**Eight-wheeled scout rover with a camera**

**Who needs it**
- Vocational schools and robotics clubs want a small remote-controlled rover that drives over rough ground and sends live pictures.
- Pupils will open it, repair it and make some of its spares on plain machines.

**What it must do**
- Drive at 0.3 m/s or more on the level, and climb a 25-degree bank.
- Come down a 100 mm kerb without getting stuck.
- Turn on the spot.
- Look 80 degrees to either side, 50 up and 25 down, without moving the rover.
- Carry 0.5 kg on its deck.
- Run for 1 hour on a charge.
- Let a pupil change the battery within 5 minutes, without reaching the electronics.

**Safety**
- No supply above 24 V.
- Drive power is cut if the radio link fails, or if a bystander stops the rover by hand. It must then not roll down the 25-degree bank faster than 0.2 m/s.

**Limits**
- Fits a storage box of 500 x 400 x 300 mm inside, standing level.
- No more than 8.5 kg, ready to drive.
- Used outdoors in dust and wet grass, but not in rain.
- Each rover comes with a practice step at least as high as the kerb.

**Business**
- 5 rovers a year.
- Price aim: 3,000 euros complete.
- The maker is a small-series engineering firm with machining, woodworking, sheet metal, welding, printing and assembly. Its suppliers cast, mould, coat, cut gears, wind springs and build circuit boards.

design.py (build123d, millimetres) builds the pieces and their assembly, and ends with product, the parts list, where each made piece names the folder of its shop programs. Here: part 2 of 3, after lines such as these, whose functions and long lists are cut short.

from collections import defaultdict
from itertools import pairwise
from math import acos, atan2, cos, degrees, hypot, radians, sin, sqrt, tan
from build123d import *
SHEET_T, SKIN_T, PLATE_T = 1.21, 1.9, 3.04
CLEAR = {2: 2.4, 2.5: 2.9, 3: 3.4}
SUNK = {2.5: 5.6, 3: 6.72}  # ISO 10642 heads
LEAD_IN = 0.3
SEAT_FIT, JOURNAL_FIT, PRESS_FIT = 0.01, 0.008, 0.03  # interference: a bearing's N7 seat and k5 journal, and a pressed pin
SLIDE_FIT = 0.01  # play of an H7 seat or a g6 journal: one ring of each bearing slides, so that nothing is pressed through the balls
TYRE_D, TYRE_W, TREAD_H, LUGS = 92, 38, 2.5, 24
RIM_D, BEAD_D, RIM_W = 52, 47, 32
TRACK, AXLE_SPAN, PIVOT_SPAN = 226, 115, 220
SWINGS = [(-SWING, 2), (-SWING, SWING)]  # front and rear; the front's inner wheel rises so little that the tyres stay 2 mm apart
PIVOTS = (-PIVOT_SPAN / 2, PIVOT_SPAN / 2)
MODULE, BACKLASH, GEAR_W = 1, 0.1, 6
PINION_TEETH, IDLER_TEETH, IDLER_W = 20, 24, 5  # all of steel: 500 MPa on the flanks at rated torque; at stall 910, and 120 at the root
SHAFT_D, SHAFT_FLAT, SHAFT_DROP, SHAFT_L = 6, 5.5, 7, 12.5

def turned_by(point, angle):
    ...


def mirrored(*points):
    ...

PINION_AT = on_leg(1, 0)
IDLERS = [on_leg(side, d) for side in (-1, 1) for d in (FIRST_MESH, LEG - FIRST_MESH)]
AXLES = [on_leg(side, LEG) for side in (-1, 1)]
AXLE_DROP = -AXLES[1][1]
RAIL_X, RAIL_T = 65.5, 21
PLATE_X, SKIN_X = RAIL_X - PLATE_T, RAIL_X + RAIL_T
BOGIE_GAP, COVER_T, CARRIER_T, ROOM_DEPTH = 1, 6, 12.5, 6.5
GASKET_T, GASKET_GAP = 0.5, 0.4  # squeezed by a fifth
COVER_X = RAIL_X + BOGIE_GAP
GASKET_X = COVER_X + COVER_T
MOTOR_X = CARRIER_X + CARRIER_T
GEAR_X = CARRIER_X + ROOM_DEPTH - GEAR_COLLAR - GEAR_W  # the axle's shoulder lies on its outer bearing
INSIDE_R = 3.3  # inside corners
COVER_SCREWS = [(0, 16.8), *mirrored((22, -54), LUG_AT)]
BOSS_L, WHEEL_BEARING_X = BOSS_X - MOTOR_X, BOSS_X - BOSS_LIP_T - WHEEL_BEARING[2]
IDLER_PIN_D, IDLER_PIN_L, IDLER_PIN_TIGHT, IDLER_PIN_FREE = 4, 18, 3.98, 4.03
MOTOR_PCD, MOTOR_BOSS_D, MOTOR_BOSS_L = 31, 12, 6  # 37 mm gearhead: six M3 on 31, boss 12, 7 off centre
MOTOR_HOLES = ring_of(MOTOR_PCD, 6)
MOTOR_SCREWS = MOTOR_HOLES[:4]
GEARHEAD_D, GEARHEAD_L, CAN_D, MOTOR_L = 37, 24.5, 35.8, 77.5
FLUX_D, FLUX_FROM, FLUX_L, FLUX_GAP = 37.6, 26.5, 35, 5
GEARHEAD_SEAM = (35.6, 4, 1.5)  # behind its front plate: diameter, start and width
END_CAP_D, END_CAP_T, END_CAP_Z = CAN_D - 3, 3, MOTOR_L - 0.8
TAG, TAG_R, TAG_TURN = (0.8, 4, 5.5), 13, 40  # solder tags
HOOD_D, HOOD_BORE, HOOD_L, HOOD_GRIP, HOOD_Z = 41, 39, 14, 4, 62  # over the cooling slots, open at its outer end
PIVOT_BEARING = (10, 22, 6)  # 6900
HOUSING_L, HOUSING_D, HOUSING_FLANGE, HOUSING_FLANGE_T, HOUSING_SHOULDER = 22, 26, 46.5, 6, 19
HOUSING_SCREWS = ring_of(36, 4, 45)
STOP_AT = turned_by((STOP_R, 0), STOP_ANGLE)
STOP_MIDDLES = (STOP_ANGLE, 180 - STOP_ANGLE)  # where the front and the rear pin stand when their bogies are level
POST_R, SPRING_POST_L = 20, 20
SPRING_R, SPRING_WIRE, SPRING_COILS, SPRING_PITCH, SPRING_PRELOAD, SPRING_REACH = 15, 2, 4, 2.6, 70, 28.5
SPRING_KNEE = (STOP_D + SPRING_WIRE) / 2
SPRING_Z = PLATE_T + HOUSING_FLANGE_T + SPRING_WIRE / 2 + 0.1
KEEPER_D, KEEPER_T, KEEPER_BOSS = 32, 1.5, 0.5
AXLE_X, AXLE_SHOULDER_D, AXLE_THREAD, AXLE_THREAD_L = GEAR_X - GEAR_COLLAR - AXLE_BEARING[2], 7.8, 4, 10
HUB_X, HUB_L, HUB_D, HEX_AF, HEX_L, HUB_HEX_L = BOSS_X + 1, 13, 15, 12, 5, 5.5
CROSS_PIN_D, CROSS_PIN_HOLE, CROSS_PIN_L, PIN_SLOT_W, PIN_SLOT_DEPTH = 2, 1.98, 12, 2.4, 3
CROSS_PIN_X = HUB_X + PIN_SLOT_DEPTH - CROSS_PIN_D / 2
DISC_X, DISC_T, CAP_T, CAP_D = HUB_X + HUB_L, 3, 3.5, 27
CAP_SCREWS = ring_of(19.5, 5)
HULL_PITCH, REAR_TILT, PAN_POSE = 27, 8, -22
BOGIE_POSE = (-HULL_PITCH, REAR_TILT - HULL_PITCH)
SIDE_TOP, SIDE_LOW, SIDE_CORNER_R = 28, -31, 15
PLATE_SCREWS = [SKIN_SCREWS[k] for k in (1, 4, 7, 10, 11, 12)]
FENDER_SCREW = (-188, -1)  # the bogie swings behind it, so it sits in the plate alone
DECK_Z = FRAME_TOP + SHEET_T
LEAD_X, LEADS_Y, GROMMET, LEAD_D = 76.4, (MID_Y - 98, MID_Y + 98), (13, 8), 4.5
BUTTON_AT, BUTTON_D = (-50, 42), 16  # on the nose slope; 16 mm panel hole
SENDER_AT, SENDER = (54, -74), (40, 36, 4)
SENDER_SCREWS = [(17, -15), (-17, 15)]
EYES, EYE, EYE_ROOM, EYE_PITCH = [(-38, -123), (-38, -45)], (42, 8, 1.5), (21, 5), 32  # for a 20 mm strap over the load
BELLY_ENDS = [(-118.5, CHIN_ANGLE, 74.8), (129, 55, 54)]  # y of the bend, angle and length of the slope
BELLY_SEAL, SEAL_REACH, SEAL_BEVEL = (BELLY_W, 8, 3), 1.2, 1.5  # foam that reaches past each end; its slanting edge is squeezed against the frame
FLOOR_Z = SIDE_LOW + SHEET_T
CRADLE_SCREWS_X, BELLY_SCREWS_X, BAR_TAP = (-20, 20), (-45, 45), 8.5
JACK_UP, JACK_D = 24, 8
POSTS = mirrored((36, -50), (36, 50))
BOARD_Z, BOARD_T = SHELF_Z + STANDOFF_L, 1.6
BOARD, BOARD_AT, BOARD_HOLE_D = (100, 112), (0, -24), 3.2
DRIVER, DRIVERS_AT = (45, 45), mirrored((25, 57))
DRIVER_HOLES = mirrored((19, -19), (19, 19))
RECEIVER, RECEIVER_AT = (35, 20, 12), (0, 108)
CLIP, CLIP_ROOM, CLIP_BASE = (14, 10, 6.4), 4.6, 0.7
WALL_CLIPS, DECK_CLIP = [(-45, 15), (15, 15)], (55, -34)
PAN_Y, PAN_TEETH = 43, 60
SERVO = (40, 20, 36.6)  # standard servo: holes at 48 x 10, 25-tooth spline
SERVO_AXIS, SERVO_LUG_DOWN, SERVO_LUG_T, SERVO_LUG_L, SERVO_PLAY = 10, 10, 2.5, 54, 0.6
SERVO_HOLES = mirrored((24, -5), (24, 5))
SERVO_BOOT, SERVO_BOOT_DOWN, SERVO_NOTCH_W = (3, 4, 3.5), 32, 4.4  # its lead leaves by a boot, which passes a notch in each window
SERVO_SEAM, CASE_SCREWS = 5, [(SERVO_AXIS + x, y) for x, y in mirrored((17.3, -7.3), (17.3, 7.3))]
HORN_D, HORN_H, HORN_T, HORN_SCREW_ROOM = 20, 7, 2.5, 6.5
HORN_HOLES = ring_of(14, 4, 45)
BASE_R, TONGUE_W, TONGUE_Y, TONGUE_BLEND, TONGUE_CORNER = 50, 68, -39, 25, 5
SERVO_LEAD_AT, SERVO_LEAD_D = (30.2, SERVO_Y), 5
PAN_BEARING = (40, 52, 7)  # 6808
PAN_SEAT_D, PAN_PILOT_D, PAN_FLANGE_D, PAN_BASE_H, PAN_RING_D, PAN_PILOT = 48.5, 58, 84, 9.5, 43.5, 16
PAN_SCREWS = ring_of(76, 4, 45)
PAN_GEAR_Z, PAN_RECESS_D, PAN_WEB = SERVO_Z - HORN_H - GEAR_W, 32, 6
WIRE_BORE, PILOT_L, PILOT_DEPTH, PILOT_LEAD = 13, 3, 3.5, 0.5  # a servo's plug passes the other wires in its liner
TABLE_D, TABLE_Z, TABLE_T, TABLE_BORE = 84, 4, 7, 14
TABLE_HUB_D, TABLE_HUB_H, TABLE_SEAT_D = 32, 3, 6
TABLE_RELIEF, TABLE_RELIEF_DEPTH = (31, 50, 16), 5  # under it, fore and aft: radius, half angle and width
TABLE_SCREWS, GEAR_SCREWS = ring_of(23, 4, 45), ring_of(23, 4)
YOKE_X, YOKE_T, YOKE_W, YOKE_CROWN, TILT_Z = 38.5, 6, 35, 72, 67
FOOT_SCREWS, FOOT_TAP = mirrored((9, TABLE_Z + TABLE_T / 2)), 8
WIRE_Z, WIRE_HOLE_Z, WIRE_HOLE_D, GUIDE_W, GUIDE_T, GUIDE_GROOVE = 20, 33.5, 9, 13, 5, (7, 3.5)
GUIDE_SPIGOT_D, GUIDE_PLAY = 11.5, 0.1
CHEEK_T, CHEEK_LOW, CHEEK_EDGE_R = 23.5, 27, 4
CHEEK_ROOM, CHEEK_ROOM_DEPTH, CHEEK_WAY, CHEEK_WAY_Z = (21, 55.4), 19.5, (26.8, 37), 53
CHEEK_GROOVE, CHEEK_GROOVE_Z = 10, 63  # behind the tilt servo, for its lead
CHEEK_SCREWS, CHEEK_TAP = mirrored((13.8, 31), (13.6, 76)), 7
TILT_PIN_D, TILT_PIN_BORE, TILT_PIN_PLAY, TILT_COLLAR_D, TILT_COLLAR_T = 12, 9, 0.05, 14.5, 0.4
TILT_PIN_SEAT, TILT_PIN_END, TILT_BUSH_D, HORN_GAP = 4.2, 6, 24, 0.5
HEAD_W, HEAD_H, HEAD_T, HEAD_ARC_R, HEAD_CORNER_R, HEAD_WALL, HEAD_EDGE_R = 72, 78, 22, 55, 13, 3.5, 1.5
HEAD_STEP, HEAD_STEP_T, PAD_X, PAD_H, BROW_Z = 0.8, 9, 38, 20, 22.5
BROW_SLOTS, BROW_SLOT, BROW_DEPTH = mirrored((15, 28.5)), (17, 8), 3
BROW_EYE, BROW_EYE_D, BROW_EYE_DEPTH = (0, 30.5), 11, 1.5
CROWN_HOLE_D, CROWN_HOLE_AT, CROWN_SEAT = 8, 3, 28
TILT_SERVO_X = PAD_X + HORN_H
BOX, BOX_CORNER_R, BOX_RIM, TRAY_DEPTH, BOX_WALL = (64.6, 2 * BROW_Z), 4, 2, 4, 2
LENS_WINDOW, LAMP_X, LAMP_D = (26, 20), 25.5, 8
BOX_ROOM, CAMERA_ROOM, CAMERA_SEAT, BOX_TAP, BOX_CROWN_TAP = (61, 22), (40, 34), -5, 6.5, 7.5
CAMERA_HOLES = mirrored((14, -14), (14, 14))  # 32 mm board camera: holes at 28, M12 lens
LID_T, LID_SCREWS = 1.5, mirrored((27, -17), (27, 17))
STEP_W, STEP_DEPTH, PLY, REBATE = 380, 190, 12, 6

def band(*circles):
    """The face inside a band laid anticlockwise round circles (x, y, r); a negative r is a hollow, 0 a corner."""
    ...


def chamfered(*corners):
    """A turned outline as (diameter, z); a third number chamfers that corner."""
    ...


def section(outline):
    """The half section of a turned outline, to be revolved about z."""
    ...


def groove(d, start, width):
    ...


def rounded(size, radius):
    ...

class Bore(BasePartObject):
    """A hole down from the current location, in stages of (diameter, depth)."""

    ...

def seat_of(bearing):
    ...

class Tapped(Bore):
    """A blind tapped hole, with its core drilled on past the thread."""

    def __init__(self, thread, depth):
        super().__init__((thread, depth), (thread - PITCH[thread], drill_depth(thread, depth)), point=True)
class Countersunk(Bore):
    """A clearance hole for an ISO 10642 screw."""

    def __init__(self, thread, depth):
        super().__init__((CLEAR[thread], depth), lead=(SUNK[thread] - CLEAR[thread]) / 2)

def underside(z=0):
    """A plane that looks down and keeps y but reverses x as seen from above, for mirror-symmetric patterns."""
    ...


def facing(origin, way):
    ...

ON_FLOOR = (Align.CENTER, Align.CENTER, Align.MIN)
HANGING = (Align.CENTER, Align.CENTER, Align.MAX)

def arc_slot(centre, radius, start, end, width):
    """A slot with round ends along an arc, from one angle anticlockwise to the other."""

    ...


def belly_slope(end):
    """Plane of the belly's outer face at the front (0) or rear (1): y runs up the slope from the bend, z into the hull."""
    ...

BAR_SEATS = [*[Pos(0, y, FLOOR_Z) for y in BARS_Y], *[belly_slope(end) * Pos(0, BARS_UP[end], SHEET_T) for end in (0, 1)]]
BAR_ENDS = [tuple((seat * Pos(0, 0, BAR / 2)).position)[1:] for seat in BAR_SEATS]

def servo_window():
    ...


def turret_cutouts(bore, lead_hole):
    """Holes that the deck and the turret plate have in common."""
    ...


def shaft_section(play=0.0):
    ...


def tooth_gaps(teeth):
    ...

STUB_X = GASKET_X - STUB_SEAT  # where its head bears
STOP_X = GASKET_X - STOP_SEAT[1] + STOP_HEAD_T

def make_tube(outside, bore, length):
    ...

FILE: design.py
def spring_leg(side, spread):
    """The frame of the first (-1) or last (1) leg: x runs outward through the pin that it grips, which lies on its other side."""
    turn = (360 * SPRING_COILS + spread) * (side > 0)
    return Pos(Z=SPRING_PITCH * turn / 360) * Rot(Z=turn)


def make_spring(spread):
    """The centring spring, with its legs spread by the bogie's angle."""
    knee = SPRING_R + SPRING_KNEE
    with BuildPart() as spring:
        with BuildSketch(Plane.XZ):
            with Locations((SPRING_R, 0)):
                Circle(SPRING_WIRE / 2)
        sweep(path=Edge.make_helix(SPRING_PITCH, spring_leg(1, spread).position.Z, SPRING_R), is_frenet=True)
        for side in (-1, 1):
            leg = spring_leg(side, spread)
            add(leg * Solid.revolve(Plane.XZ * Pos(SPRING_R, 0) * Face(Wire.make_circle(SPRING_WIRE / 2)), 90, Axis((knee, 0, 0), (0, 0, -side))))
            with Locations(leg * Pos(knee, side * SPRING_KNEE) * Rot(Y=90)):
                Cylinder(SPRING_WIRE / 2, SPRING_REACH - knee, align=ON_FLOOR)
    return spring.part


def make_front_spring():
    return make_spring(-BOGIE_POSE[0])


def make_rear_spring():
    return make_spring(-BOGIE_POSE[1])


# ---------------------------------------------------------------- turret


def turret_plate_sketch():
    blend_x = TONGUE_W / 2 + TONGUE_BLEND
    blend_y = PAN_Y - sqrt((BASE_R + TONGUE_BLEND) ** 2 - blend_x**2)
    corners = [(x, y, TONGUE_CORNER) for x, y in mirrored((TONGUE_W / 2 - TONGUE_CORNER, TONGUE_Y + TONGUE_CORNER))]
    with BuildSketch() as sketch:
        add(band(*corners, (blend_x, blend_y, -TONGUE_BLEND), (0, PAN_Y, BASE_R), (-blend_x, blend_y, -TONGUE_BLEND)))
        add(turret_cutouts(PAN_SEAT_D, SERVO_LEAD_D), mode=Mode.SUBTRACT)
    return sketch.sketch


def make_turret_plate():
    """Stiffens the deck, and holds the pan bearing's outer ring down."""
    with BuildPart() as plate:
        extrude(turret_plate_sketch(), SKIN_T)
    return plate.part


PAN_FLANGE_T = 6


def pan_base_outline():
    seat, width = seat_of(PAN_BEARING)
    low = -SHEET_T - PAN_FLANGE_T
    return chamfered(
        (PAN_SEAT_D, -PAN_BASE_H), (PAN_PILOT_D, -PAN_BASE_H, 0.5), (PAN_PILOT_D, low), (PAN_FLANGE_D, low, 0.5), (PAN_FLANGE_D, -SHEET_T, 0.5),
        (PAN_PILOT_D, -SHEET_T), (PAN_PILOT_D, 0, LEAD_IN), (seat, 0, LEAD_IN), (seat, -width), (PAN_SEAT_D, -width),
    )


def make_pan_base():
    with BuildPart() as base:
        revolve(section(pan_base_outline()), Axis.Z)
        with Locations([(x, y, -SHEET_T) for x, y in PAN_SCREWS]):
            Bore((3, PAN_FLANGE_T))
    return base.part


SPINDLE_LOW = -PAN_BEARING[2] + 0.2


def spindle_outline():
    pilot, seat = PAN_PILOT - 0.04, PAN_BEARING[0] - SLIDE_FIT
    return chamfered(
        (WIRE_BORE, SPINDLE_LOW - PILOT_L, LEAD_IN), (pilot, SPINDLE_LOW - PILOT_L, LEAD_IN), (pilot, SPINDLE_LOW), (seat, SPINDLE_LOW, 0.5), (seat, 0),
        (PAN_RING_D, 0), (PAN_RING_D, TABLE_Z, LEAD_IN), (pilot, TABLE_Z), (pilot, TABLE_Z + PILOT_L, LEAD_IN), (WIRE_BORE, TABLE_Z + PILOT_L),
    )


def make_spindle():
    """Hollow for the turret's wires."""
    with BuildPart() as spindle:
        revolve(section(spindle_outline()), Axis.Z)
        with Locations([(x, y, TABLE_Z) for x, y in TABLE_SCREWS + GEAR_SCREWS]):
            Bore((3, TABLE_Z - SPINDLE_LOW))
    return spindle.part


PAN_HUB_H = -PAN_BEARING[2] - PAN_GEAR_Z


def pan_gear_outline():
    tip, web = MODULE * (PAN_TEETH + 2), PAN_HUB_H - PAN_WEB
    return chamfered(
        (PAN_RECESS_D, 0, 0.5), (tip, 0), (tip, GEAR_W), (PAN_RING_D, GEAR_W), (PAN_RING_D, PAN_HUB_H, LEAD_IN),
        (PAN_PILOT, PAN_HUB_H, 0.5), (PAN_PILOT, web), (PAN_RECESS_D, web),
    )


def make_pan_gear():
    """Its hub clamps the pan bearing's inner ring."""
    with BuildPart() as gear:
        revolve(section(pan_gear_outline()), Axis.Z)
        extrude(tooth_gaps(PAN_TEETH), GEAR_W, mode=Mode.SUBTRACT)
        with Locations([(x, y, PAN_HUB_H) for x, y in GEAR_SCREWS]):
            Bore((CLEAR[3], PAN_WEB))
    return gear.part


def servo_gear_outline():
    tip = MODULE * (PAN_TEETH + 2)
    return [(HORN_SCREW_ROOM, 0), (tip, 0), (tip, GEAR_W), (HORN_SCREW_ROOM, GEAR_W)]


def make_servo_gear():
    with BuildPart() as gear:
        revolve(section(servo_gear_outline()), Axis.Z)
        extrude(tooth_gaps(PAN_TEETH), GEAR_W, mode=Mode.SUBTRACT)
        with Locations([(x, y, GEAR_W) for x, y in HORN_HOLES]):
            Bore((2.5, GEAR_W))
    return gear.part


def turntable_sketch():
    with BuildSketch() as sketch:
        Circle(TABLE_D / 2)
        Rectangle(2 * YOKE_X, TABLE_D + 1, mode=Mode.INTERSECT)
    return sketch.sketch


FOOT_SEATS = [facing((side * YOKE_X, y, TABLE_T / 2), (side, 0, 0)) for side in (-1, 1) for y, _ in FOOT_SCREWS]


def table_relief_sketch():
    radius, half, width = TABLE_RELIEF
    with BuildSketch() as sketch:
        add([arc_slot((0, 0), radius, middle - half, middle + half, width) for middle in (90, 270)])
    return sketch.sketch


def make_turntable():
    with BuildPart() as table:
        extrude(turntable_sketch(), TABLE_T)
        Cylinder(TABLE_HUB_D / 2, TABLE_T + TABLE_HUB_H, align=ON_FLOOR)
        extrude(table_relief_sketch(), TABLE_RELIEF_DEPTH, mode=Mode.SUBTRACT)
        with Locations(underside()):
            Bore((PAN_PILOT, PILOT_DEPTH), (TABLE_BORE, TABLE_T + TABLE_HUB_H), lead=PILOT_LEAD)
        with Locations([(x, y, TABLE_T + TABLE_HUB_H) for x, y in TABLE_SCREWS]):
            Bore((TABLE_SEAT_D, TABLE_HUB_H), (CLEAR[3], TABLE_T + TABLE_HUB_H))
        with Locations(FOOT_SEATS):
            Tapped(3, FOOT_TAP)
    return table.part


def arch(low):
    """Outline of a yoke plate or cheek, from its lower edge up; y is the height over the deck."""
    return band((-YOKE_W / 2, low, 0), (YOKE_W / 2, low, 0), (0, YOKE_CROWN, YOKE_W / 2))


def upright_slot(width):
    """From where the wires cross a yoke down to where they leave it."""
    return band((0, WIRE_Z, width / 2), (0, WIRE_HOLE_Z, width / 2))


def guide_seat():
    return upright_slot(GUIDE_W + GUIDE_PLAY)


def yoke_set_screws(side):
    """Mouth and length of each set screw's hole; they stand in the front edge."""
    seats = (TILT_Z, TILT_BUSH_D), (WIRE_Z, GUIDE_W)
    return [(facing((side * YOKE_W / 2, z, YOKE_T / 2), (side, 0, 0)), (YOKE_W - d) / 2) for z, d in seats]


def make_yoke(side):
    with BuildPart() as yoke:  # z = 0 is its outer face
        extrude(arch(TABLE_Z), YOKE_T)
        extrude(Pos(Z=YOKE_T) * guide_seat(), -GUIDE_T, mode=Mode.SUBTRACT)
        with Locations(Plane.XY.offset(YOKE_T)):
            with Locations((0, TILT_Z)):
                Bore((TILT_BUSH_D, YOKE_T), lead=LEAD_IN)
            with Locations((0, WIRE_HOLE_Z)):
                Bore((GUIDE_SPIGOT_D, YOKE_T))
            with Locations(FOOT_SCREWS):
                Bore((CLEAR[3], YOKE_T))
            with Locations(CHEEK_SCREWS):
                Countersunk(2.5, YOKE_T)
        for place, depth in yoke_set_screws(side):
            with Locations(place):
                Bore((3, depth + 1))
    return yoke.part


def make_left_yoke():
    return make_yoke(1)


def make_right_yoke():
    return make_yoke(-1)


def guide_spigot():
    with BuildSketch() as sketch, Locations((0, WIRE_HOLE_Z)):
        Circle((GUIDE_SPIGOT_D - GUIDE_PLAY) / 2)
    return sketch.sketch


def make_wire_guide():
    """Lies in a yoke's inner face, and its spigot lines the hole through it; a servo's plug passes."""
    with BuildPart() as guide:
        extrude(upright_slot(GUIDE_W), GUIDE_T)
        extrude(guide_spigot(), GUIDE_T - YOKE_T)
        extrude(Pos(Z=GUIDE_T) * upright_slot(GUIDE_GROOVE[0]), -GUIDE_GROOVE[1], mode=Mode.SUBTRACT)
        with Locations((0, WIRE_HOLE_Z, GUIDE_T)):
            Bore((WIRE_HOLE_D, YOKE_T))
    return guide.part


SERVO_MID_Z = TILT_Z - SERVO_AXIS
SERVO_SEAT = TILT_SERVO_X + SERVO_LUG_DOWN - YOKE_X - YOKE_T
TILT_SERVO_SCREWS = [(v, SERVO_MID_Z + u) for u, v in SERVO_HOLES]


def cheek_room():
    with BuildSketch() as sketch:
        with Locations((0, SERVO_MID_Z)):
            RectangleRounded(*CHEEK_ROOM, INSIDE_R)
        with Locations((0, CHEEK_WAY_Z)):
            RectangleRounded(*CHEEK_WAY, INSIDE_R)
    return sketch.sketch


def cheek_window():
    """For the tilt servo's case, the boot on its upper end, and its lead on the way back in."""
    with BuildSketch() as sketch:
        add(Pos(0, SERVO_MID_Z) * Rot(Z=90) * servo_window())
        with Locations((0, SERVO_MID_Z + SERVO[0] / 2)):
            RectangleRounded(SERVO_NOTCH_W, 2 * (SERVO_BOOT[0] + 1.5), 2.1)
        with Locations((0, CHEEK_GROOVE_Z)):
            RectangleRounded(CHEEK_WAY[0] / 2, CHEEK_GROOVE, 2.1, align=(Align.MAX, Align.CENTER))
    return sketch.sketch


def make_cheek(servo):
    with BuildPart() as cheek:  # z = 0 is its outer face
        extrude(arch(CHEEK_LOW), CHEEK_T)
        fillet(cheek.faces().sort_by(Axis.Z)[0].edges(), CHEEK_EDGE_R)
        extrude(Pos(Z=CHEEK_T) * cheek_room(), -(SERVO_SEAT if servo else CHEEK_ROOM_DEPTH), mode=Mode.SUBTRACT)
        with Locations([(x, y, CHEEK_T) for x, y in CHEEK_SCREWS]):
            Tapped(2.5, CHEEK_TAP)
        if servo:
            extrude(cheek_window(), CHEEK_T, mode=Mode.SUBTRACT)
            with Locations([(x, y, CHEEK_T - SERVO_SEAT) for x, y in TILT_SERVO_SCREWS]):
                Tapped(3, CHEEK_TAP)
    return cheek.part


def make_left_cheek():
    return make_cheek(True)


def make_right_cheek():
    return make_cheek(False)


def head_arcs(height):
    """Centre heights of the head's long arcs and of its corners."""
    centre = height / 2 - HEAD_ARC_R
    return centre, centre + sqrt((HEAD_ARC_R - HEAD_CORNER_R) ** 2 - (HEAD_W / 2 - HEAD_CORNER_R) ** 2)


def head_outline(height=HEAD_H):
    arc_y, corner_y = head_arcs(height)
    corner_x, blend = HEAD_W / 2 - HEAD_CORNER_R, 4
    hollow = (HEAD_W / 2 + blend, PAD_H / 2 + blend + 0.5)
    half = [
        (corner_x, -corner_y, HEAD_CORNER_R), (hollow[0], -hollow[1], -blend), (PAD_X, -PAD_H / 2, 0), (PAD_X, PAD_H / 2, 0), (*hollow, -blend),
        (corner_x, corner_y, HEAD_CORNER_R), (0, arc_y, HEAD_ARC_R),
    ]
    return band(*half, *[(-x, -y, r) for x, y, r in half])


def head_opening():
    arc_y, corner_y = head_arcs(HEAD_H)
    low = [(x, y, HEAD_CORNER_R - HEAD_WALL) for x, y in mirrored((HEAD_W / 2 - HEAD_CORNER_R, -corner_y))]
    high = [(x, y, INSIDE_R) for x, y in mirrored((HEAD_W / 2 - HEAD_WALL - INSIDE_R, BROW_Z - INSIDE_R))]
    return band(low[0], (0, -arc_y, HEAD_ARC_R - HEAD_WALL), low[1], high[1], high[0])


def brow_slots():
    with BuildSketch() as sketch:
        with Locations(BROW_SLOTS):
            SlotOverall(*BROW_SLOT)
    return sketch.sketch


PAD_T = PAD_X - HEAD_W / 2 + HEAD_WALL


def make_head():
    with BuildPart() as head:  # the tilt axis is x, and the face looks along +z
        step = -HEAD_T / 2 + HEAD_STEP_T
        extrude(Pos(Z=step) * head_outline(), HEAD_T - HEAD_STEP_T)
        fillet(head.faces().sort_by(Axis.Z)[-1].edges(), HEAD_EDGE_R)
        extrude(Pos(Z=step) * head_outline(HEAD_H - 2 * HEAD_STEP), -HEAD_STEP_T)
        extrude(head_opening(), HEAD_T, both=True, mode=Mode.SUBTRACT)
        extrude(Pos(Z=HEAD_T / 2) * brow_slots(), -BROW_DEPTH, mode=Mode.SUBTRACT)
        with Locations((*BROW_EYE, HEAD_T / 2)):
            Bore((BROW_EYE_D, BROW_EYE_DEPTH))
        with Locations(facing((0, HEAD_H / 2, CROWN_HOLE_AT), (0, 1, 0))):
            Bore((CROWN_HOLE_D, HEAD_H / 2 - CROWN_SEAT), (CLEAR[3], HEAD_H / 2 - BROW_Z))
        with Locations(facing((-PAD_X, 0, 0), (-1, 0, 0))):
            Bore((TILT_PIN_D, PAD_T), lead=LEAD_IN)
        with Locations(facing((PAD_X, 0, 0), (1, 0, 0))):
            Bore((HORN_SCREW_ROOM, PAD_T))
            with Locations(HORN_HOLES):
                Bore((2.5, PAD_T))
    return head.part


def tilt_pin_outline():
    """z = 0 lies on the head's pad."""
    d, collar = TILT_PIN_D, TILT_COLLAR_T
    return chamfered(
        (TILT_PIN_BORE, -TILT_PIN_SEAT), (d + PRESS_FIT, -TILT_PIN_SEAT, LEAD_IN), (d + PRESS_FIT, 0), (TILT_COLLAR_D, 0), (TILT_COLLAR_D, collar),
        (d - TILT_PIN_PLAY, collar), (d - TILT_PIN_PLAY, TILT_PIN_END, LEAD_IN), (TILT_PIN_BORE, TILT_PIN_END),
    )


def make_tilt_pin():
    """Hollow for the camera's wires and plug, and for the driver of the tilt servo's spline screw."""
    with BuildPart() as pin:
        revolve(section(tilt_pin_outline()), Axis.Z)
    return pin.part


def bush_outline(bore):
    outside = TILT_BUSH_D - 0.02
    return chamfered((bore, 0, LEAD_IN), (outside, 0, LEAD_IN), (outside, YOKE_T, LEAD_IN), (bore, YOKE_T, LEAD_IN))


def horn_bush_outline():
    return bush_outline(HORN_D + 2 * HORN_GAP)


def make_horn_bush():
    """Stands clear of the horn, wherever the servo is screwed down, and catches its rim when the head is knocked."""
    with BuildPart() as bush:
        revolve(section(horn_bush_outline()), Axis.Z)
    return bush.part


def make_tilt_bush():
    """The tilt pin runs in it; it is slid up to the pin's collar, and its thick wall takes the set screw."""
    with BuildPart() as bush:
        revolve(section(bush_outline(TILT_PIN_D)), Axis.Z)
    return bush.part


def tray_sketch():
    return rounded([side - 2 * BOX_RIM for side in BOX], BOX_CORNER_R - BOX_RIM)


def lens_window():
    return rounded(LENS_WINDOW, 2)


TRAY_Z, LAMPS = HEAD_T / 2 - TRAY_DEPTH, mirrored((LAMP_X, 0))
BOX_CROWN, BOX_SIDE = facing((0, BOX[1] / 2, CROWN_HOLE_AT), (0, 1, 0)), facing((-BOX[0] / 2, 0, 0), (-1, 0, 0))


def make_camera_box():
    with BuildPart() as box:
        extrude(rounded(BOX, BOX_CORNER_R), HEAD_T / 2, both=True)
        extrude(Pos(Z=TRAY_Z) * tray_sketch(), TRAY_DEPTH, mode=Mode.SUBTRACT)
        extrude(Pos(Z=TRAY_Z - BOX_WALL) * rounded(BOX_ROOM, INSIDE_R), -HEAD_T, mode=Mode.SUBTRACT)
        extrude(Pos(Z=CAMERA_SEAT) * rounded(CAMERA_ROOM, INSIDE_R), -HEAD_T, mode=Mode.SUBTRACT)
        extrude(lens_window(), HEAD_T, mode=Mode.SUBTRACT)
        with Locations([(x, y, TRAY_Z) for x, y in LAMPS]):
            Bore((LAMP_D, BOX_WALL))
        for z, holes in ((CAMERA_SEAT, CAMERA_HOLES), (-HEAD_T / 2, LID_SCREWS)):
            with Locations(underside(z)), Locations(holes):
                Tapped(2, BOX_TAP)
        with Locations(BOX_CROWN):
            Tapped(3, BOX_CROWN_TAP)
        with Locations(BOX_SIDE):
            Bore((WIRE_HOLE_D, 3))
    return box.part


def lid_sketch():
    with BuildSketch() as sketch:
        RectangleRounded(*BOX, BOX_CORNER_R)
        with Locations(LID_SCREWS):
            Circle(CLEAR[2] / 2, mode=Mode.SUBTRACT)
    return sketch.sketch


def make_camera_lid():
    with BuildPart() as lid:
        extrude(lid_sketch(), LID_T)
    return lid.part


# ---------------------------------------------------------------- bought pieces

HEADS = {  # across, high, key
    "ISO4762": {2: (3.8, 2, 1.5), 2.5: (4.5, 2.5, 2), 3: (5.5, 3, 2.5)},
    "ISO7380": {2.5: (4.7, 1.4, 1.5), 3: (5.7, 1.65, 2)},
    "ISO10642": {2.5: (SUNK[2.5], 1.55, 1.5), 3: (SUNK[3], 1.86, 2)},
    "ISO4026": {3: (3, 2.6, 1.5)},
}


def make_screw(size):
    standard, thread = size.split()
    d, length = map(float, thread[1:].split("x"))
    across, high, key = HEADS[standard][d]
    head = {
        "ISO4762": [(d, 0), (across, 0), (across, high, high / 10), (0, high)],
        "ISO7380": [(d, 0), (across, 0), (across, 0.15 * high), (0.91 * across, 0.4 * high), (0.7 * across, 0.78 * high), (0.45 * across, high), (0, high)],
        "ISO10642": [(d, -high), (across, 0), (0, 0)],
        "ISO4026": [(d, 0), (0, 0)],
    }[standard]
    with BuildPart() as screw:
        revolve(section(chamfered((0, -length), (d, -length, 0.12 * d), *head)), Axis.Z)
        with BuildSketch(Plane.XY.offset(head[-1][1])):
            RegularPolygon(key / 2, 6, major_radius=False)
        extrude(amount=-0.6 * high, mode=Mode.SUBTRACT)
    return screw.part


def make_nut(d, flats, high, total=None):
    """A hexagon nut, with a nylon collar up to its total height; also a hexagon spacer."""
    with BuildPart() as nut:
        with BuildSketch():
            RegularPolygon(flats / 2, 6, major_radius=False)
        extrude(amount=high)
        edge = min(0.12 * high, 0.8)
        revolve(section([(0, 0), (flats, 0), (1.17 * flats, edge), (1.17 * flats, high - edge), (flats, high), (0, high)]), Axis.Z, mode=Mode.INTERSECT)
        if total:
            revolve(section([(0, high), (0.94 * flats, high), (0.8 * flats, total), (0, total)]), Axis.Z)
        Cylinder(d / 2, total or high, align=ON_FLOOR, mode=Mode.SUBTRACT)
    return nut.part


def make_turned(*corners):
    with BuildPart() as piece:
        revolve(section(chamfered(*corners)), Axis.Z)
    return piece.part


def make_dowel(d, length):
    return make_turned((0, 0), (d, 0, d / 10), (d, length, d / 10), (0, length))


def make_ring(bearing, inner):
    # Balls and seals are counted to the outer ring
    bore, outside, width = bearing
    parting = round(bore + 0.32 * (outside - bore), 1)
    if inner:
        return make_turned((bore, 0, 0.2), (parting, 0), (parting, width), (bore, width, 0.2))
    return make_turned((parting + 0.06, 0), (outside, 0, 0.3), (outside, width, 0.3), (parting + 0.06, width))


def make_gearmotor():
    """z = 0 is the mounting face; the can stands up from it."""
    with BuildPart() as motor:
        revolve(section(chamfered(
            (0, 0), (GEARHEAD_D, 0, 0.5), (GEARHEAD_D, GEARHEAD_L, 0.5), (CAN_D - 2, GEARHEAD_L), (CAN_D - 2, GEARHEAD_L + 0.8), (CAN_D, GEARHEAD_L + 0.8, 0.5),
            (CAN_D, MOTOR_L, 0.5), (END_CAP_D, MOTOR_L), (END_CAP_D, END_CAP_Z - END_CAP_T), (0, END_CAP_Z - END_CAP_T),
        )), Axis.Z)
        revolve(groove(*GEARHEAD_SEAM), Axis.Z, mode=Mode.SUBTRACT)
        with Locations(PINION_AT):
            Cylinder(MOTOR_BOSS_D / 2 - 0.02, MOTOR_BOSS_L, align=HANGING)
            with Locations(underside(-MOTOR_BOSS_L)):
                Bore((SHAFT_D + 0.05, MOTOR_BOSS_L + 10.2))
        with Locations(underside()), Locations(MOTOR_HOLES):
            Bore((3, 6))
        with Locations((0, 0, MOTOR_L - 8)), PolarLocations(CAN_D / 2, 4, 45):  # cooling slots over the brushes
            Box(5, 9, 4.5, mode=Mode.SUBTRACT)
    return motor.part


def make_brush_cap():
    """Closes the can; z = 0 is its face."""
    with BuildPart() as cap:
        revolve(section(chamfered(
            (0, -END_CAP_T), (END_CAP_D, -END_CAP_T), (END_CAP_D, 0), (20, 0), (19, 1.5), (13, 1.5), (13, 4.8, 1), (7, 4.8), (7, 3.8), (3.2, 3.8), (3.2, 5.8), (0, 5.8),
        )), Axis.Z)
        with PolarLocations(TAG_R, 2, 90):
            Box(*TAG, align=ON_FLOOR)
        with PolarLocations(TAG_R, 4, 30):
            Bore((3, 1.5))
    return cap.part


def make_gearmotor_shaft():
    with BuildPart() as shaft:
        extrude(Pos(Z=-SHAFT_L) * shaft_section(-0.03), SHAFT_L - MOTOR_BOSS_L)
        with Locations((0, 0, -MOTOR_BOSS_L)):
            Cylinder(SHAFT_D / 2 - 0.015, MOTOR_BOSS_L + 10, align=ON_FLOOR)
    return shaft.part


def make_flux_ring():
    with BuildPart() as ring:
        add(make_tube(FLUX_D, CAN_D, FLUX_L))
        with Locations((0, -FLUX_D / 2)):
            Box(FLUX_GAP, 6, 3 * FLUX_L, mode=Mode.SUBTRACT)
    return ring.part


BOOT_TOP = (0, 22.5, 3.8)


def make_boot():
    """Shrunk over the upper tag and the end of the lead."""
    with BuildPart() as boot:
        with Locations(Pos(0, TAG_R - 2, BOOT_TOP[2]) * Rot(X=-90)):
            Cylinder(2.8, BOOT_TOP[1] - TAG_R + 2, align=ON_FLOOR)
        with Locations(BOOT_TOP):
            Sphere(3.2)
        with PolarLocations(TAG_R, 1, 90):
            Box(*TAG, align=ON_FLOOR, mode=Mode.SUBTRACT)
    return boot.part


def tyre_section(tread, wall=0.0):
    """Half section of the casing; tread adds the lugs' height, and wall goes that far inside."""
    crown, side = TYRE_D / 2 - TREAD_H + tread - wall, TYRE_W / 2 - 0.6 * (TREAD_H - tread) - wall
    lip, flank = RIM_W / 2 - 2 - wall, RIM_D / 2 + 0.2 + wall
    half = [(BEAD_D / 2, lip), (flank, lip), (flank, side - 2.5), (flank + 5 - wall, side), (crown, side)]
    with BuildSketch(Plane.XZ) as sketch:
        Polygon(*[(r, -z) for r, z in half], *reversed(half), align=None)
        fillet(sketch.vertices().group_by(Axis.X)[-1], SHOULDER_R + 0.6 * tread - wall)
    return sketch.sketch


SHOULDER_R = 11.5
SHOULDER_LUG = [(-3.7, 20), (3.7, 20), (4.4, 13), (5.4, 10.2), (1.2, 8.2), (-4.4, 11.5)]  # round the tyre, and across it
CROWN_LUG = [(1.8, 6.6), (6.8, 8.6), (11.2, 6), (10.2, 1.4), (5.6, -0.4), (1.2, 2)]


def make_tyre():
    rows = [Rot(Z=360 * k / LUGS) * hand for k in range(LUGS) for hand in (Rot(), Rot(Z=180 / LUGS + 12) * Rot(X=180))]
    foot = Plane.YZ.offset(0.365 * TYRE_D).location
    with BuildPart() as tyre:
        lugs = [row * foot * Face(Wire.make_polygon(lug)) for row in rows for lug in (SHOULDER_LUG[::-1], CROWN_LUG[::-1])]
        add([Solid.extrude(lug, lug.normal_at() * TYRE_D / 4) for lug in lugs])
        revolve(tyre_section(TREAD_H), Axis.Z, mode=Mode.INTERSECT)
        revolve(tyre_section(0), Axis.Z)
        revolve(tyre_section(0, 2), Axis.Z, mode=Mode.SUBTRACT)
    return tyre.part


def make_tyre_foam():
    with BuildPart() as foam:
        revolve(tyre_section(0, 2), Axis.Z)
    return foam.part


def make_rim():
    """z = 0 is the tyre's middle."""
    half, disc = RIM_W / 2, DISC_X - TRACK / 2
    face = disc + DISC_T
    with BuildPart() as rim:
        revolve(section(chamfered(
            (BEAD_D - 4, -half, 1), (RIM_D, -half, 0.5), (RIM_D, 2 - half), (BEAD_D, 2 - half), (BEAD_D, half - 2), (RIM_D, half - 2), (RIM_D, half, 0.6),
            (BEAD_D, half, 0.6), (BEAD_D - 1, half - 2.5), (BEAD_D - 5, half - 3.5), (BEAD_D - 7, face + 1.5), (CAP_D + 8, face - 0.5), (CAP_D + 3, face),
            (AXLE_THREAD + 0.2, face), (AXLE_THREAD + 0.2, disc), (0.9 * HEX_AF, disc), (0.9 * HEX_AF, disc - HEX_L), (CAP_D - 2, disc - HEX_L), (CAP_D, disc - 0.5), (BEAD_D - 4, disc),
        )), Axis.Z)
        with BuildSketch(Plane.XY.offset(disc)):
            RegularPolygon(HEX_AF / 2 + 0.05, 6, major_radius=False)
        extrude(amount=-HEX_L, mode=Mode.SUBTRACT)
        with Locations([(x, y, face) for x, y in CAP_SCREWS]):
            Bore((2, 6.5))
    return rim.part


def make_wheel_cap():
    with BuildPart() as cap:
        revolve(section(chamfered((9, 0), (CAP_D, 0), (CAP_D, CAP_T, 1), (11.5, CAP_T), (11.5, 8, 1), (0, 8), (0, 7), (9, 7))), Axis.Z)
        with Locations([(x, y, CAP_T) for x, y in CAP_SCREWS]):
            Bore((2.2, CAP_T))
    return cap.part


def make_servo():
    """z = 0 is the top of the case, on the output's axis."""
    with BuildPart() as servo:
        extrude(Pos(SERVO_AXIS, 0) * rounded(SERVO[:2], 2), -SERVO[2])
        chamfer(servo.faces().sort_by(Axis.Z)[0].edges(), 0.8)
        extrude(Pos(SERVO_AXIS, 0, -SERVO_LUG_DOWN) * rounded((SERVO_LUG_L, SERVO[1] - 1.5), 3), SERVO_LUG_T)
        with Locations((SERVO_AXIS, 0, SERVO_LUG_T - SERVO_LUG_DOWN)), Locations(SERVO_HOLES):
            Bore((CLEAR[3], SERVO_LUG_T))
        Bore((6.05, 6.2))
        with Locations([facing((x, y, -SERVO[2]), (0, 0, -1)) for x, y in CASE_SCREWS]):
            Bore((3.2, 1))
        with BuildSketch(Plane.XY.offset(SERVO_SEAM - SERVO[2])), Locations((SERVO_AXIS, 0)):  # the seam of its bottom cover
            Rectangle(*SERVO[:2])
            RectangleRounded(SERVO[0] - 0.6, SERVO[1] - 0.6, 1.7, mode=Mode.SUBTRACT)
        extrude(amount=0.4, mode=Mode.SUBTRACT)
        with Locations((SERVO_AXIS - SERVO[0] / 2, 0, -SERVO_BOOT_DOWN)):
            Box(2 * SERVO_BOOT[0], *SERVO_BOOT[1:])
    return servo.part


def make_case_screw():
    """The head of one of the four screws in a servo's bottom."""
    with BuildPart() as head:
        revolve(section(chamfered((0, 0), (3.1, 0), (3.1, 1, 0.3), (0, 1))), Axis.Z)
        with Locations((0, 0, 1)), PolarLocations(0, 2, angular_range=180):
            Box(1.9, 0.45, 0.6, align=HANGING, mode=Mode.SUBTRACT)
    return head.part


def spline_face(play=0.0):
    return Face(Wire.make_polygon([turned_by(((2.95, 2.65)[k % 2] + play, 0), 7.2 * k) for k in range(50)]))


def make_servo_output():
    with BuildPart() as output:
        Cylinder(3, 6, align=HANGING)
        extrude(spline_face(), HORN_H - HORN_T)
        with Locations((0, 0, HORN_H - HORN_T)):
            Bore((3, 6))
    return output.part


def make_horn():
    with BuildPart() as horn:
        revolve(section([(3.2, 0.5), (9, 0.5), (9, HORN_H - HORN_T), (HORN_D, HORN_H - HORN_T), (HORN_D, HORN_H), (3.2, HORN_H)]), Axis.Z)
        extrude(spline_face(0.02), HORN_H - HORN_T, mode=Mode.SUBTRACT)
        with Locations([(x, y, HORN_H) for x, y in HORN_HOLES]):
            Bore((2.7, HORN_T))
    return horn.part


CAMERA_BOARD_T, LENS_L, CAMERA_PLUG_AT = 1.6, 11, (-9.8, 3)


def make_camera():
    with BuildPart() as camera:
        Box(32, 32, CAMERA_BOARD_T, align=HANGING)
        revolve(section(chamfered((0, 0), (14, 0), (14, 5), (12, 5), (12, LENS_L, 0.5), (9, LENS_L), (9, LENS_L - 1), (0, LENS_L - 1))), Axis.Z)
        with Locations(CAMERA_HOLES):
            Bore((2.3, CAMERA_BOARD_T))
    return camera.part


def make_dome(d, low, high, rise):
    """A round body with a domed top: a lens, a lamp or a button."""
    with BuildPart() as dome:
        with BuildSketch(Plane.XZ):
            with BuildLine():
                Polyline((0, high + rise), (0, low), (d / 2, low), (d / 2, high))
                TangentArc((0, high + rise), (d / 2, high), tangent=(1, 0))
            make_face()
        revolve(axis=Axis.Z)
    return dome.part


def make_lamp():
    """z = 0 lies on the panel."""
    r = LAMP_D / 2
    with BuildPart() as lamp:
        add(make_dome(LAMP_D - 0.2, -4.5, 1.5, 3))
        Cylinder(r + 0.6, 0.8, align=ON_FLOOR)
        with BuildSketch(Plane.YZ):  # its snap wings
            Polygon((0.3 - r, -4.5), (r - 0.3, -4.5), (r + 0.5, -BOX_WALL), (-r - 0.5, -BOX_WALL), align=None)
        extrude(amount=1, both=True)
        with GridLocations(2.5, 0, 2, 1):
            Box(0.5, 0.5, 6, align=HANGING)
    return lamp.part


def make_block(size, radius=0.5):
    with BuildPart() as block:
        extrude(rounded(size[:2], radius), size[2])
    return block.part


SMA_AT, DIGITS = (-SENDER[0] / 2, -14, 6), [(-7, 5), (-7, 13)]


def make_transmitter():
    with BuildPart() as sender:
        extrude(rounded(SENDER[:2], 1.5), SENDER[2])
        with Locations((SMA_AT[0] + 3, SMA_AT[1])):
            Box(6, 8, 10, align=ON_FLOOR)
        with Locations((SENDER[0] / 2, -2, 1)):  # supply and video plug
            Box(16, 14, 6, align=(Align.MIN, Align.CENTER, Align.MIN))
        with Locations([(x, y, SENDER[2]) for x, y in SENDER_SCREWS]):
            Bore((CLEAR[2.5], SENDER[2]))
    return sender.part


AERIAL_ELBOW, AERIAL_L, AERIAL_LEAN = 28, 76, 10


def make_aerial():
    """RP-SMA; z runs from its socket to the elbow, and the whip stands along y."""
    with BuildPart() as aerial:
        revolve(section(chamfered((6.35, 0), (10, 0, 1), (10, AERIAL_ELBOW + 4, 2), (0, AERIAL_ELBOW + 4), (0, 4), (6.35, 4))), Axis.Z)
        with Locations(Pos(0, 0, AERIAL_ELBOW - 1) * Rot(X=-90)):
            Cone(4.4, 3.8, AERIAL_L - 3, align=ON_FLOOR)
            add(make_dome(7.6, AERIAL_L - 3, AERIAL_L - 2, 3))
    return aerial.part


def make_rocker():
    with BuildPart() as rocker:
        Box(21, 15, 2, align=ON_FLOOR)
        Box(19, 12.7, 11, align=HANGING)
        with BuildSketch(Plane.XZ):
            Polygon((-8.3, 2), (8.3, 2), (8.3, 5.1), (0, 3.4), (-8.3, 3.1), align=None)
        extrude(amount=5, both=True)
        with BuildSketch(Plane.XZ):  # its snap wings
            Polygon((-9.5, -5), (9.5, -5), (10.1, -SHEET_T), (-10.1, -SHEET_T), align=None)
        extrude(amount=2, both=True)
        with GridLocations(7, 0, 2, 1):
            Box(0.8, 4.8, 17.1, align=HANGING)
    return rocker.part

def make_stop_button():
    return make_turned((0, -24), (12, -24), (12, -14), (BUTTON_D, -14, 0.6), (BUTTON_D, 0), (21, 0), (21, 3, 1.2), (15.1, 3), (15.1, -3), (0, -3))


def make_liner(hole, grip, nose, barb=0.4, split=False):
    """A nylon snap bush that keeps wires off a hole's edge; a split one opens to take them from the side."""
    outside, bore, flange, end = hole - 0.2, hole - 1, min(1.4 * hole, hole + 2.5), -grip - nose
    with BuildPart() as liner:
        revolve(section([(bore, end), (outside, end), (hole + 2 * barb, -grip), (outside, -grip), (outside, 0), (flange, 0), (flange, 0.6), (bore, 0.6)]), Axis.Z)
        with Locations((0, 0, end)), PolarLocations(0, 2, angular_range=180):
            Box(2 * hole, 1, min(-end - 0.5, 6), align=ON_FLOOR, mode=Mode.SUBTRACT)
        if split:
            Box(hole, 1, -3 * end, align=(Align.MAX, Align.CENTER, Align.CENTER), mode=Mode.SUBTRACT)
    return liner.part


def make_grommet():
    with BuildPart() as grommet:
        with BuildSketch(Plane.XY, Plane.XY.offset(-SHEET_T - 1)):
            SlotOverall(*[side + 2 for side in GROMMET])
        extrude(amount=1)
        with BuildSketch():
            SlotOverall(*GROMMET)
        extrude(amount=-SHEET_T)
        with BuildSketch():
            SlotOverall(*[side - 2.5 for side in GROMMET])
            Rectangle(GROMMET[0], 1, align=(Align.MIN, Align.CENTER))  # split toward the deck's edge
        extrude(amount=SHEET_T + 1, both=True, mode=Mode.SUBTRACT)
    return grommet.part


def make_belly_seal():
    """z = 0 sticks to the belly, and the slanting edge lies against the frame."""
    width, across, thick = BELLY_SEAL
    with BuildPart() as seal:
        with BuildSketch(Plane.YZ):
            Polygon((-across / 2, 0), (across / 2, 0), (across / 2 - SEAL_BEVEL, thick), (-across / 2, thick), align=None)
        extrude(amount=width / 2, both=True)
    return seal.part


def make_strap_eye():
    """z = 0 lies on the deck; the strap runs along y, under the bridge."""
    length, width, thick = EYE
    room, high = EYE_ROOM
    with BuildPart() as eye:
        Box(length, width, thick, align=ON_FLOOR)
        Box(room + 2 * thick, width, high + thick, align=ON_FLOOR)
        Box(room, width, high, align=ON_FLOOR, mode=Mode.SUBTRACT)
        with Locations([(x, 0, thick) for x in (-EYE_PITCH / 2, EYE_PITCH / 2)]):
            Bore((CLEAR[3], thick))
    return eye.part


def make_cable_clip():
    """z = 0 sticks to the wall; leads run along y and are pushed in from +x."""
    with BuildPart() as clip:
        Box(*CLIP, align=ON_FLOOR)
        with Locations((0, 0, CLIP_BASE)):
            Box(CLIP[0] - 2.4, CLIP[1], CLIP_ROOM, align=ON_FLOOR, mode=Mode.SUBTRACT)
            Box(CLIP[0], CLIP[1], 2, align=(Align.MIN, Align.CENTER, Align.MIN), mode=Mode.SUBTRACT)
    return clip.part


def make_driver():
    with BuildPart() as driver:
        extrude(rounded(DRIVER, 2), BOARD_T)
        with Locations((0, 0, BOARD_T)):
            with GridLocations(4, 0, 6, 1):  # heat sink
                Box(1.2, 20, 11, align=ON_FLOOR)
            Box(21.2, 20, 3, align=ON_FLOOR)
            with Locations((0, -17), (0, 17)):  # supply and signal; two motors
                Box(26, 8, 10, align=ON_FLOOR)
            with Locations(DRIVER_HOLES):
                Bore((BOARD_HOLE_D, BOARD_T))
    return driver.part


# ---------------------------------------------------------------- where everything stands

HULL = Pos(0, 0, TYRE_D / 2 + AXLE_DROP + PIVOT_SPAN / 2 * sin(radians(HULL_PITCH))) * Rot(X=HULL_PITCH)
DECK = HULL * Pos(Z=DECK_Z)
TURRET = DECK * Pos(Y=PAN_Y) * Rot(Z=PAN_POSE)
HEAD = TURRET * Pos(Z=TILT_Z) * Rot(X=90)
PROFILE = HULL * Plane.YZ.location
FLIP = Rot(Y=180)
SIDES = {"right": -1, "left": 1}
BOGIES = {f"{where} {hand}": (end, side) for end, where in enumerate(("front", "rear")) for hand, side in SIDES.items()}


def outward(side):
    """x along the hull, y up, z away from its middle."""
    return Plane((0, 0, 0), x_dir=(0, side, 0), z_dir=(side, 0, 0)).location


def bogie_frame(name):
    end, side = BOGIES[name]
    return HULL * Pos(Y=PIVOTS[end]) * Rot(X=BOGIE_POSE[end]) * outward(side)


def brush_cap_frame(name):
    # The whole motor is clocked on its gearhead so that its tags lean aft
    return bogie_frame(name) * Pos(Z=MOTOR_X + END_CAP_Z) * Rot(Z=-TAG_TURN * BOGIES[name][1])


def on_side(side, x, points):
    """Places on a side member at (y, z), x from the hull's middle, looking outward."""
    return [HULL * Pos(side * x, y, z) * outward(side) for y, z in points]


def spots(frame, points, z=0):
    return [frame * Pos(x, y, z) for x, y in points]


def way(frame, direction=(0, 0, 1)):
    return [round(v, 6) for v in (frame * Pos(direction)).position - frame.position]


def meshed(phase, teeth, bearing, other_teeth):
    """The turn of a gear that meshes with one at that phase, in the direction of bearing from it."""
    return bearing + 180 - (180 - (bearing - phase) * teeth) / other_teeth


REAR_AXLES = sorted((bogie_frame("rear left") * Pos(*at) for at in AXLES), key=lambda place: place.position.Y)
STEP_H = REAR_AXLES[1].position.Z - TYRE_D / 2
STEP_Y = REAR_AXLES[0].position.Y + sqrt((TYRE_D / 2) ** 2 - (REAR_AXLES[0].position.Z - STEP_H) ** 2)


RISER, STEP_END = (STEP_W, STEP_H - PLY + REBATE), (STEP_DEPTH - 2 * PLY, STEP_H - PLY + REBATE)
TREAD_FIELD = (STEP_W - 2 * PLY, STEP_DEPTH - 2 * PLY)


def make_step_tread():
    """Lies face down; the boards under it stand in its rebate."""
    with BuildPart() as tread:
        Box(STEP_W, STEP_DEPTH, PLY - REBATE, align=ON_FLOOR)
        Box(*TREAD_FIELD, PLY, align=ON_FLOOR)
    return tread.part


def make_board(size):
    with BuildPart() as board:
        Box(*size, PLY, align=ON_FLOOR)
    return board.part


def make_step_riser():
    return make_board(RISER)


def make_step_end():
    return make_board(STEP_END)


SCREWS = {  # those that go into metal without a locknut get medium thread locker
    "Motor screw": "ISO4762 M3x10", "Cover screw": "ISO10642 M3x12", "Housing screw": "ISO10642 M3x8", "Bar screw": "ISO10642 M3x10",
    "Plate screw": "ISO7380 M2.5x10", "Skin screw": "ISO7380 M2.5x8", "Fender screw": "ISO7380 M2.5x3", "Belly screw": "ISO7380 M3x8", "Cradle screw": "ISO7380 M3x10",
    "Frame screw": "ISO4762 M3x12", "Deck screw": "ISO7380 M2.5x8", "Board screw": "ISO7380 M3x6", "Cap screw": "ISO4762 M2x8",
    "Base screw": "ISO7380 M3x8", "Tongue screw": "ISO7380 M3x8", "Pan servo screw": "ISO7380 M3x12", "Spindle screw": "ISO4762 M3x12",
    "Horn screw": "ISO4762 M2.5x8", "Head screw": "ISO4762 M2.5x6", "Spline screw": "ISO7380 M3x6", "Foot screw": "ISO7380 M3x12", "Cheek screw": "ISO10642 M2.5x12",
    "Tilt servo screw": "ISO4762 M3x8", "Set screw": "ISO4026 M3x5", "Crown screw": "ISO4762 M3x12", "Camera screw": "ISO4762 M2x6",
    "Transmitter screw": "ISO7380 M2.5x8",
}

places = defaultdict(list)
bodies = defaultdict(list, {"front right bogie": []})
joins, joints, couples, stops, springs, drives, wheels = [], [], [], [], [], [], []


def fit(piece, body, *where):
    """Puts copies of a piece on a body, and gives their names."""
    names = [f"{piece}-{len(places[piece]) + k + 1}" for k in range(len(where))]
    places[piece] += where
    bodies[body] += names
    return names


def join(how, names, others):
    """Joins each copy to its partner, or all of them to one."""
    joins.extend([name, other, how] for name, other in zip(names, others * len(names)))
    return names


def put(names, frame=None, direction=(0, 0, 1), travel=40):
    return {"put": names} if frame is None else {"put": names, "from": way(frame, direction), "travel": travel}


def group(name, steps, *way_in):
    return [{"group": name, "steps": steps}, put([f"@{name}"], *way_in)]


def driven(piece, body, where, travel=20):
    """Steps that drive screws, or run nuts on, each along its own axis."""
    ways = defaultdict(list)
    for name, place in zip(fit(piece, body, *where), where):
        ways[tuple(way(place))].append(name)
    return [{"put": names, "from": list(direction), "travel": travel} for direction, names in ways.items()]


def hinge(name, on, moves, frame, axis, **more):
    joints.append({"name": name, "type": "hinge", "on": on, "moves": moves, "at": frame.position, "axis": axis, **more})


def mesh(follower, leader):
    """Two spur gears, each as (joint, copy, teeth)."""
    couples.append({"follows": follower[0], "drive": leader[0], "ratio": -leader[2] / follower[2], "between": follower[1] + leader[1]})


def bearing(kind, fixed, turning, place, seat=(), shaft=()):
    """A ball bearing, with its outer ring pressed into seat or its inner ring on shaft."""
    return join("press", fit(f"{kind} outer ring", fixed, place), seat) + join("press", fit(f"{kind} inner ring", turning, place), shaft)


ACROSS, UP, DOWN = [1, 0, 0], (0, 0, 1), (0, 0, -1)
axles, stop_pins, side_plates, housings = {}, {}, {}, {}


def build_bogie(name):
    frame, body, (end, side) = bogie_frame(name), f"{name} bogie", BOGIES[name]
    motor, motor_face = f"{name} motor", frame * Pos(Z=MOTOR_X)
    carrier = fit("Carrier", body, motor_face * FLIP)
    cover = fit("Cover", body, frame * Pos(Z=COVER_X))
    case = fit("Gearmotor", body, motor_face)
    shaft = fit("Gearmotor shaft", motor, motor_face * Pos(*PINION_AT))
    ring = fit("Flux ring", body, motor_face * Pos(Z=FLUX_FROM) * Rot(Z=-60 * side))
    cap = fit("Brush cap", body, brush_cap_frame(name))
    hood = join("glue", fit("Vent hood", body, motor_face * Pos(Z=HOOD_Z)), case)
    boot = join("glue", fit("Terminal boot", body, brush_cap_frame(name)), cap)
    pinion = fit("Pinion", motor, frame * Pos(*PINION_AT, GEAR_X))
    hinge(motor, body, motor, frame * Pos(*PINION_AT, GEAR_X), ACROSS)
    # On 11.1 V, after three meshes; the two wheels share this torque, which is listed at the lead wheel
    drives.append({"joint": f"{name} lead wheel", "by": case + shaft, "rated": 0.55, "peak": 1.65, "speed": 440})
    gears = {"Axle": [], "Idler": []}  # an axle's bearing would not pass the idlers
    for leg, at in enumerate(AXLES):
        lead = at[0] * side < 0
        which = f"{name} {'lead' if lead else 'trail'}"
        course = degrees(atan2(at[1] - PINION_AT[1], at[0]))
        train = [("Idler", IDLER_TEETH, IDLERS[2 * leg], f"{which} idler 1"), ("Idler", IDLER_TEETH, IDLERS[2 * leg + 1], f"{which} idler 2"), ("Axle", PINION_TEETH, at, f"{which} wheel")]
        last, phase = (motor, pinion, PINION_TEETH), 0
        for piece, teeth, centre, joint in train:
            phase = meshed(phase, last[2], course, teeth)
            place = frame * Pos(*centre, GEAR_X) * Rot(Z=phase)
            copy = fit(piece, joint, place)
            hinge(joint, body, joint, place, ACROSS)
            mesh(*[(joint, copy, teeth), last][:: -1 if lead else 1])  # the train's angles count from the lead wheel
            last = joint, copy, teeth
            if piece == "Idler":
                fitted = [put(join("press", fit("Idler bush", joint, place), copy), frame)]
            else:
                fitted = [
                    put(bearing("Wheel bearing", body, joint, frame * Pos(*at, WHEEL_BEARING_X), shaft=copy), frame),
                    put(bearing("Axle bearing", body, joint, frame * Pos(*at, AXLE_X), shaft=copy), frame, DOWN),
                ]
            gears[piece] += group(joint, [put(copy), *fitted], frame, DOWN, 70)
        axles[joint] = place * Pos(Z=-GEAR_X), copy
    pins = join("press", fit("Idler pin", body, *spots(frame, IDLERS, MOTOR_X - 0.5 - IDLER_PIN_L)), carrier)
    stub = join("press", fit("Stub", body, frame * Pos(Z=STUB_X) * FLIP), cover)
    stop_at, plug_at = mirrored(STOP_AT)[:: side if end else -side]
    stop_pins[name] = join("press", fit("Stop pin", body, frame * Pos(*stop_at, STOP_X) * FLIP), cover)
    plug = join("press", fit("Plug pin", body, frame * Pos(*plug_at, COVER_X)), cover)  # shuts the hole that the other hand's stop pin takes
    lid = [put(cover), put(stub + stop_pins[name] + plug, frame, UP, 50)]
    return [
        put(carrier), put(pins, frame, DOWN),
        *group(f"{name} gearmotor", [put(case + shaft + ring + cap), put(hood, frame), put(boot, frame)], frame),
        *driven("Motor screw", body, spots(motor_face * FLIP, MOTOR_SCREWS, CARRIER_T - ROOM_DEPTH)),
        put(pinion, frame, DOWN), *gears["Axle"], *gears["Idler"], put(fit("Gasket", body, frame * Pos(Z=GASKET_X + (GASKET_GAP - GASKET_T) / 2)), frame, DOWN),
        *group(f"{name} cover", lid, frame, DOWN),
        *driven("Cover screw", body, spots(frame * Pos(Z=COVER_X) * FLIP, COVER_SCREWS)),
    ]


def build_side(hand):
    side = SIDES[hand]

    def layer(x, thickness):
        return PROFILE * Pos(Z=x if side > 0 else -x - thickness)

    side_plates[side] = fit(f"{hand.capitalize()} side plate", "hull", layer(PLATE_X, PLATE_T))
    steps = [put(side_plates[side])]
    for end, name in enumerate(key for key in BOGIES if key.endswith(hand)):
        inward = on_side(side, RAIL_X, [(PIVOTS[end], 0)])[0] * FLIP
        housings[name] = place = inward * Rot(Z=90 + side * (90 - STOP_MIDDLES[end]))  # its post stands where the level bogie's stop pin does
        housing = fit("Pivot housing", "hull", place)
        outer, inner = (bearing("Pivot bearing", "hull", f"{name} bogie", place * Pos(Z=z), seat=housing) for z in (0, HOUSING_L - PIVOT_BEARING[2]))
        spacer = fit("Spacer", f"{name} bogie", place * Pos(Z=PIVOT_BEARING[2]))
        post = join("press", fit("Spring post", "hull", place * Pos(POST_R, 0, PLATE_T)), housing)
        steps += group(f"{name} pivot", [put(housing), put(outer, place, DOWN), put(spacer, place), put(inner + post, place)], place)
        steps += driven("Housing screw", "hull", spots(place * FLIP, HOUSING_SCREWS))
    clips = fit("Cable clip", "hull", *[place * FLIP * Rot(Z=90) for place in on_side(side, PLATE_X, WALL_CLIPS)])
    steps.append(put(join("glue", clips, side_plates[side]), HULL, (-side, 0, 0)))
    steps.append(put(fit("Rail", "hull", layer(RAIL_X, RAIL_T)), HULL, (side, 0, 0)))
    for piece, points in (("Plate screw", PLATE_SCREWS), ("Fender screw", [FENDER_SCREW])):
        steps += driven(piece, "hull", [place * FLIP for place in on_side(side, PLATE_X, points)])
    return steps


JACK = HULL * belly_slope(1) * Pos(Y=JACK_UP)


def build_chassis():
    steps = group("right side", build_side("right"))
    steps.append(put(fit("Cross bar", "hull", *[HULL * seat for seat in BAR_SEATS]), HULL, (1, 0, 0)))
    steps += driven("Bar screw", "hull", on_side(-1, RAIL_X, BAR_ENDS))
    steps += group("left side", build_side("left"), HULL, (1, 0, 0))
    steps += driven("Bar screw", "hull", on_side(1, RAIL_X, BAR_ENDS))
    sheet, socket = fit("Belly", "hull", HULL), fit("Charging socket", "hull", JACK * FLIP)
    belly = [put(sheet), put(socket, JACK, DOWN), *driven("Socket nut", "hull", [JACK * Pos(Z=SHEET_T)])]
    belly.append(put(join("press", fit("Socket cap", "hull", JACK * FLIP), socket), JACK, DOWN))
    # Receiver, foam and cable clips stick on with double-sided tape
    receiver = join("glue", fit("Receiver", "hull", HULL * Pos(*RECEIVER_AT, FLOOR_Z)), sheet)
    belly.append(put(fit("Post", "hull", *spots(HULL, POSTS, FLOOR_Z)) + receiver, HULL))
    ends = [HULL * belly_slope(end) * Pos(0, BELLY_ENDS[end][2] + SEAL_REACH - BELLY_SEAL[1] / 2, SHEET_T) for end in (0, 1)]
    belly.append(put(join("glue", fit("Belly seal", "hull", *ends), sheet), HULL))
    belly += driven("Belly screw", "hull", [place * FLIP for place in spots(HULL, POSTS, SIDE_LOW)])
    steps += group("belly", belly, HULL, DOWN, 70)
    return steps + driven("Belly screw", "hull", [HULL * seat * Pos(x, 0, -SHEET_T) * FLIP for seat in BAR_SEATS for x in BELLY_SCREWS_X])


def mount_bogie(name, steps):
    """With its nut off, a bogie slides out of its bearings."""
    frame, body, (end, side) = bogie_frame(name), f"{name} bogie", BOGIES[name]
    housing, swung = housings[name], -side * BOGIE_POSE[end]
    coil = housing * Rot(Z=min(0, swung)) * Pos(Z=SPRING_Z)
    spring = fit(("Front spring", "Rear spring")[end], "hull", coil)
    tips = [(coil * spring_leg(leg, abs(swung)) * Pos(SPRING_REACH, leg * SPRING_KNEE)).position for leg in (-1, 1)]
    on_post, on_pin = tips[:: 1 if swung > 0 else -1]
    springs.append({"copy": spring[0], "from": ["hull", on_post], "to": [body, on_pin], "window": True})
    keeper = housing * Pos(Z=HOUSING_L)
    steps = [*group(body, steps, frame, UP, 60), put(spring, housing, UP, 30), put(fit("Spring keeper", body, keeper), housing, UP, 20)]
    limits = [angle - BOGIE_POSE[end] for angle in SWINGS[end]]
    pair, axis = ((body, "hull"), [-1, 0, 0]) if name == "front right" else (("hull", body), ACROSS)
    hinge(f"{name} pivot", *pair, frame * Pos(Z=RAIL_X), axis, range=limits, holds_by="load", lifted=True)
    stops.extend({"joint": f"{name} pivot", "at": limit, "between": stop_pins[name] + side_plates[side]} for limit in limits)
    return steps + driven("Pivot nut", body, [keeper * Pos(Z=KEEPER_BOSS + KEEPER_T)], 15)


def mount_wheel(name):
    frame, axle = axles[name]
    pin = frame * Pos(-CROSS_PIN_L / 2, 0, CROSS_PIN_X) * Rot(Y=90)
    middle, face = frame * Pos(Z=TRACK / 2), frame * Pos(Z=DISC_X + DISC_T)
    tyre = fit("Tyre", name, middle)
    wheels.append([name, tyre[0]])
    cross_pin = join("press", fit("Cross pin", name, pin), axle)
    return put(cross_pin, pin, UP, 14), [
        put(fit("Hub", name, frame * Pos(Z=HUB_X)), frame),
        put(fit("Rim", name, middle) + tyre + fit("Tyre foam", name, middle), frame, UP, 80),
        *driven("Wheel nut", name, [face]), put(fit("Wheel cap", name, face), frame),
        *driven("Cap screw", name, spots(face, CAP_SCREWS, CAP_T)),
    ]


DRIVERS = {side: HULL * Pos(*at, BOARD_Z) * Rot(Z=-90 * side) for side, at in zip((-1, 1), DRIVERS_AT)}
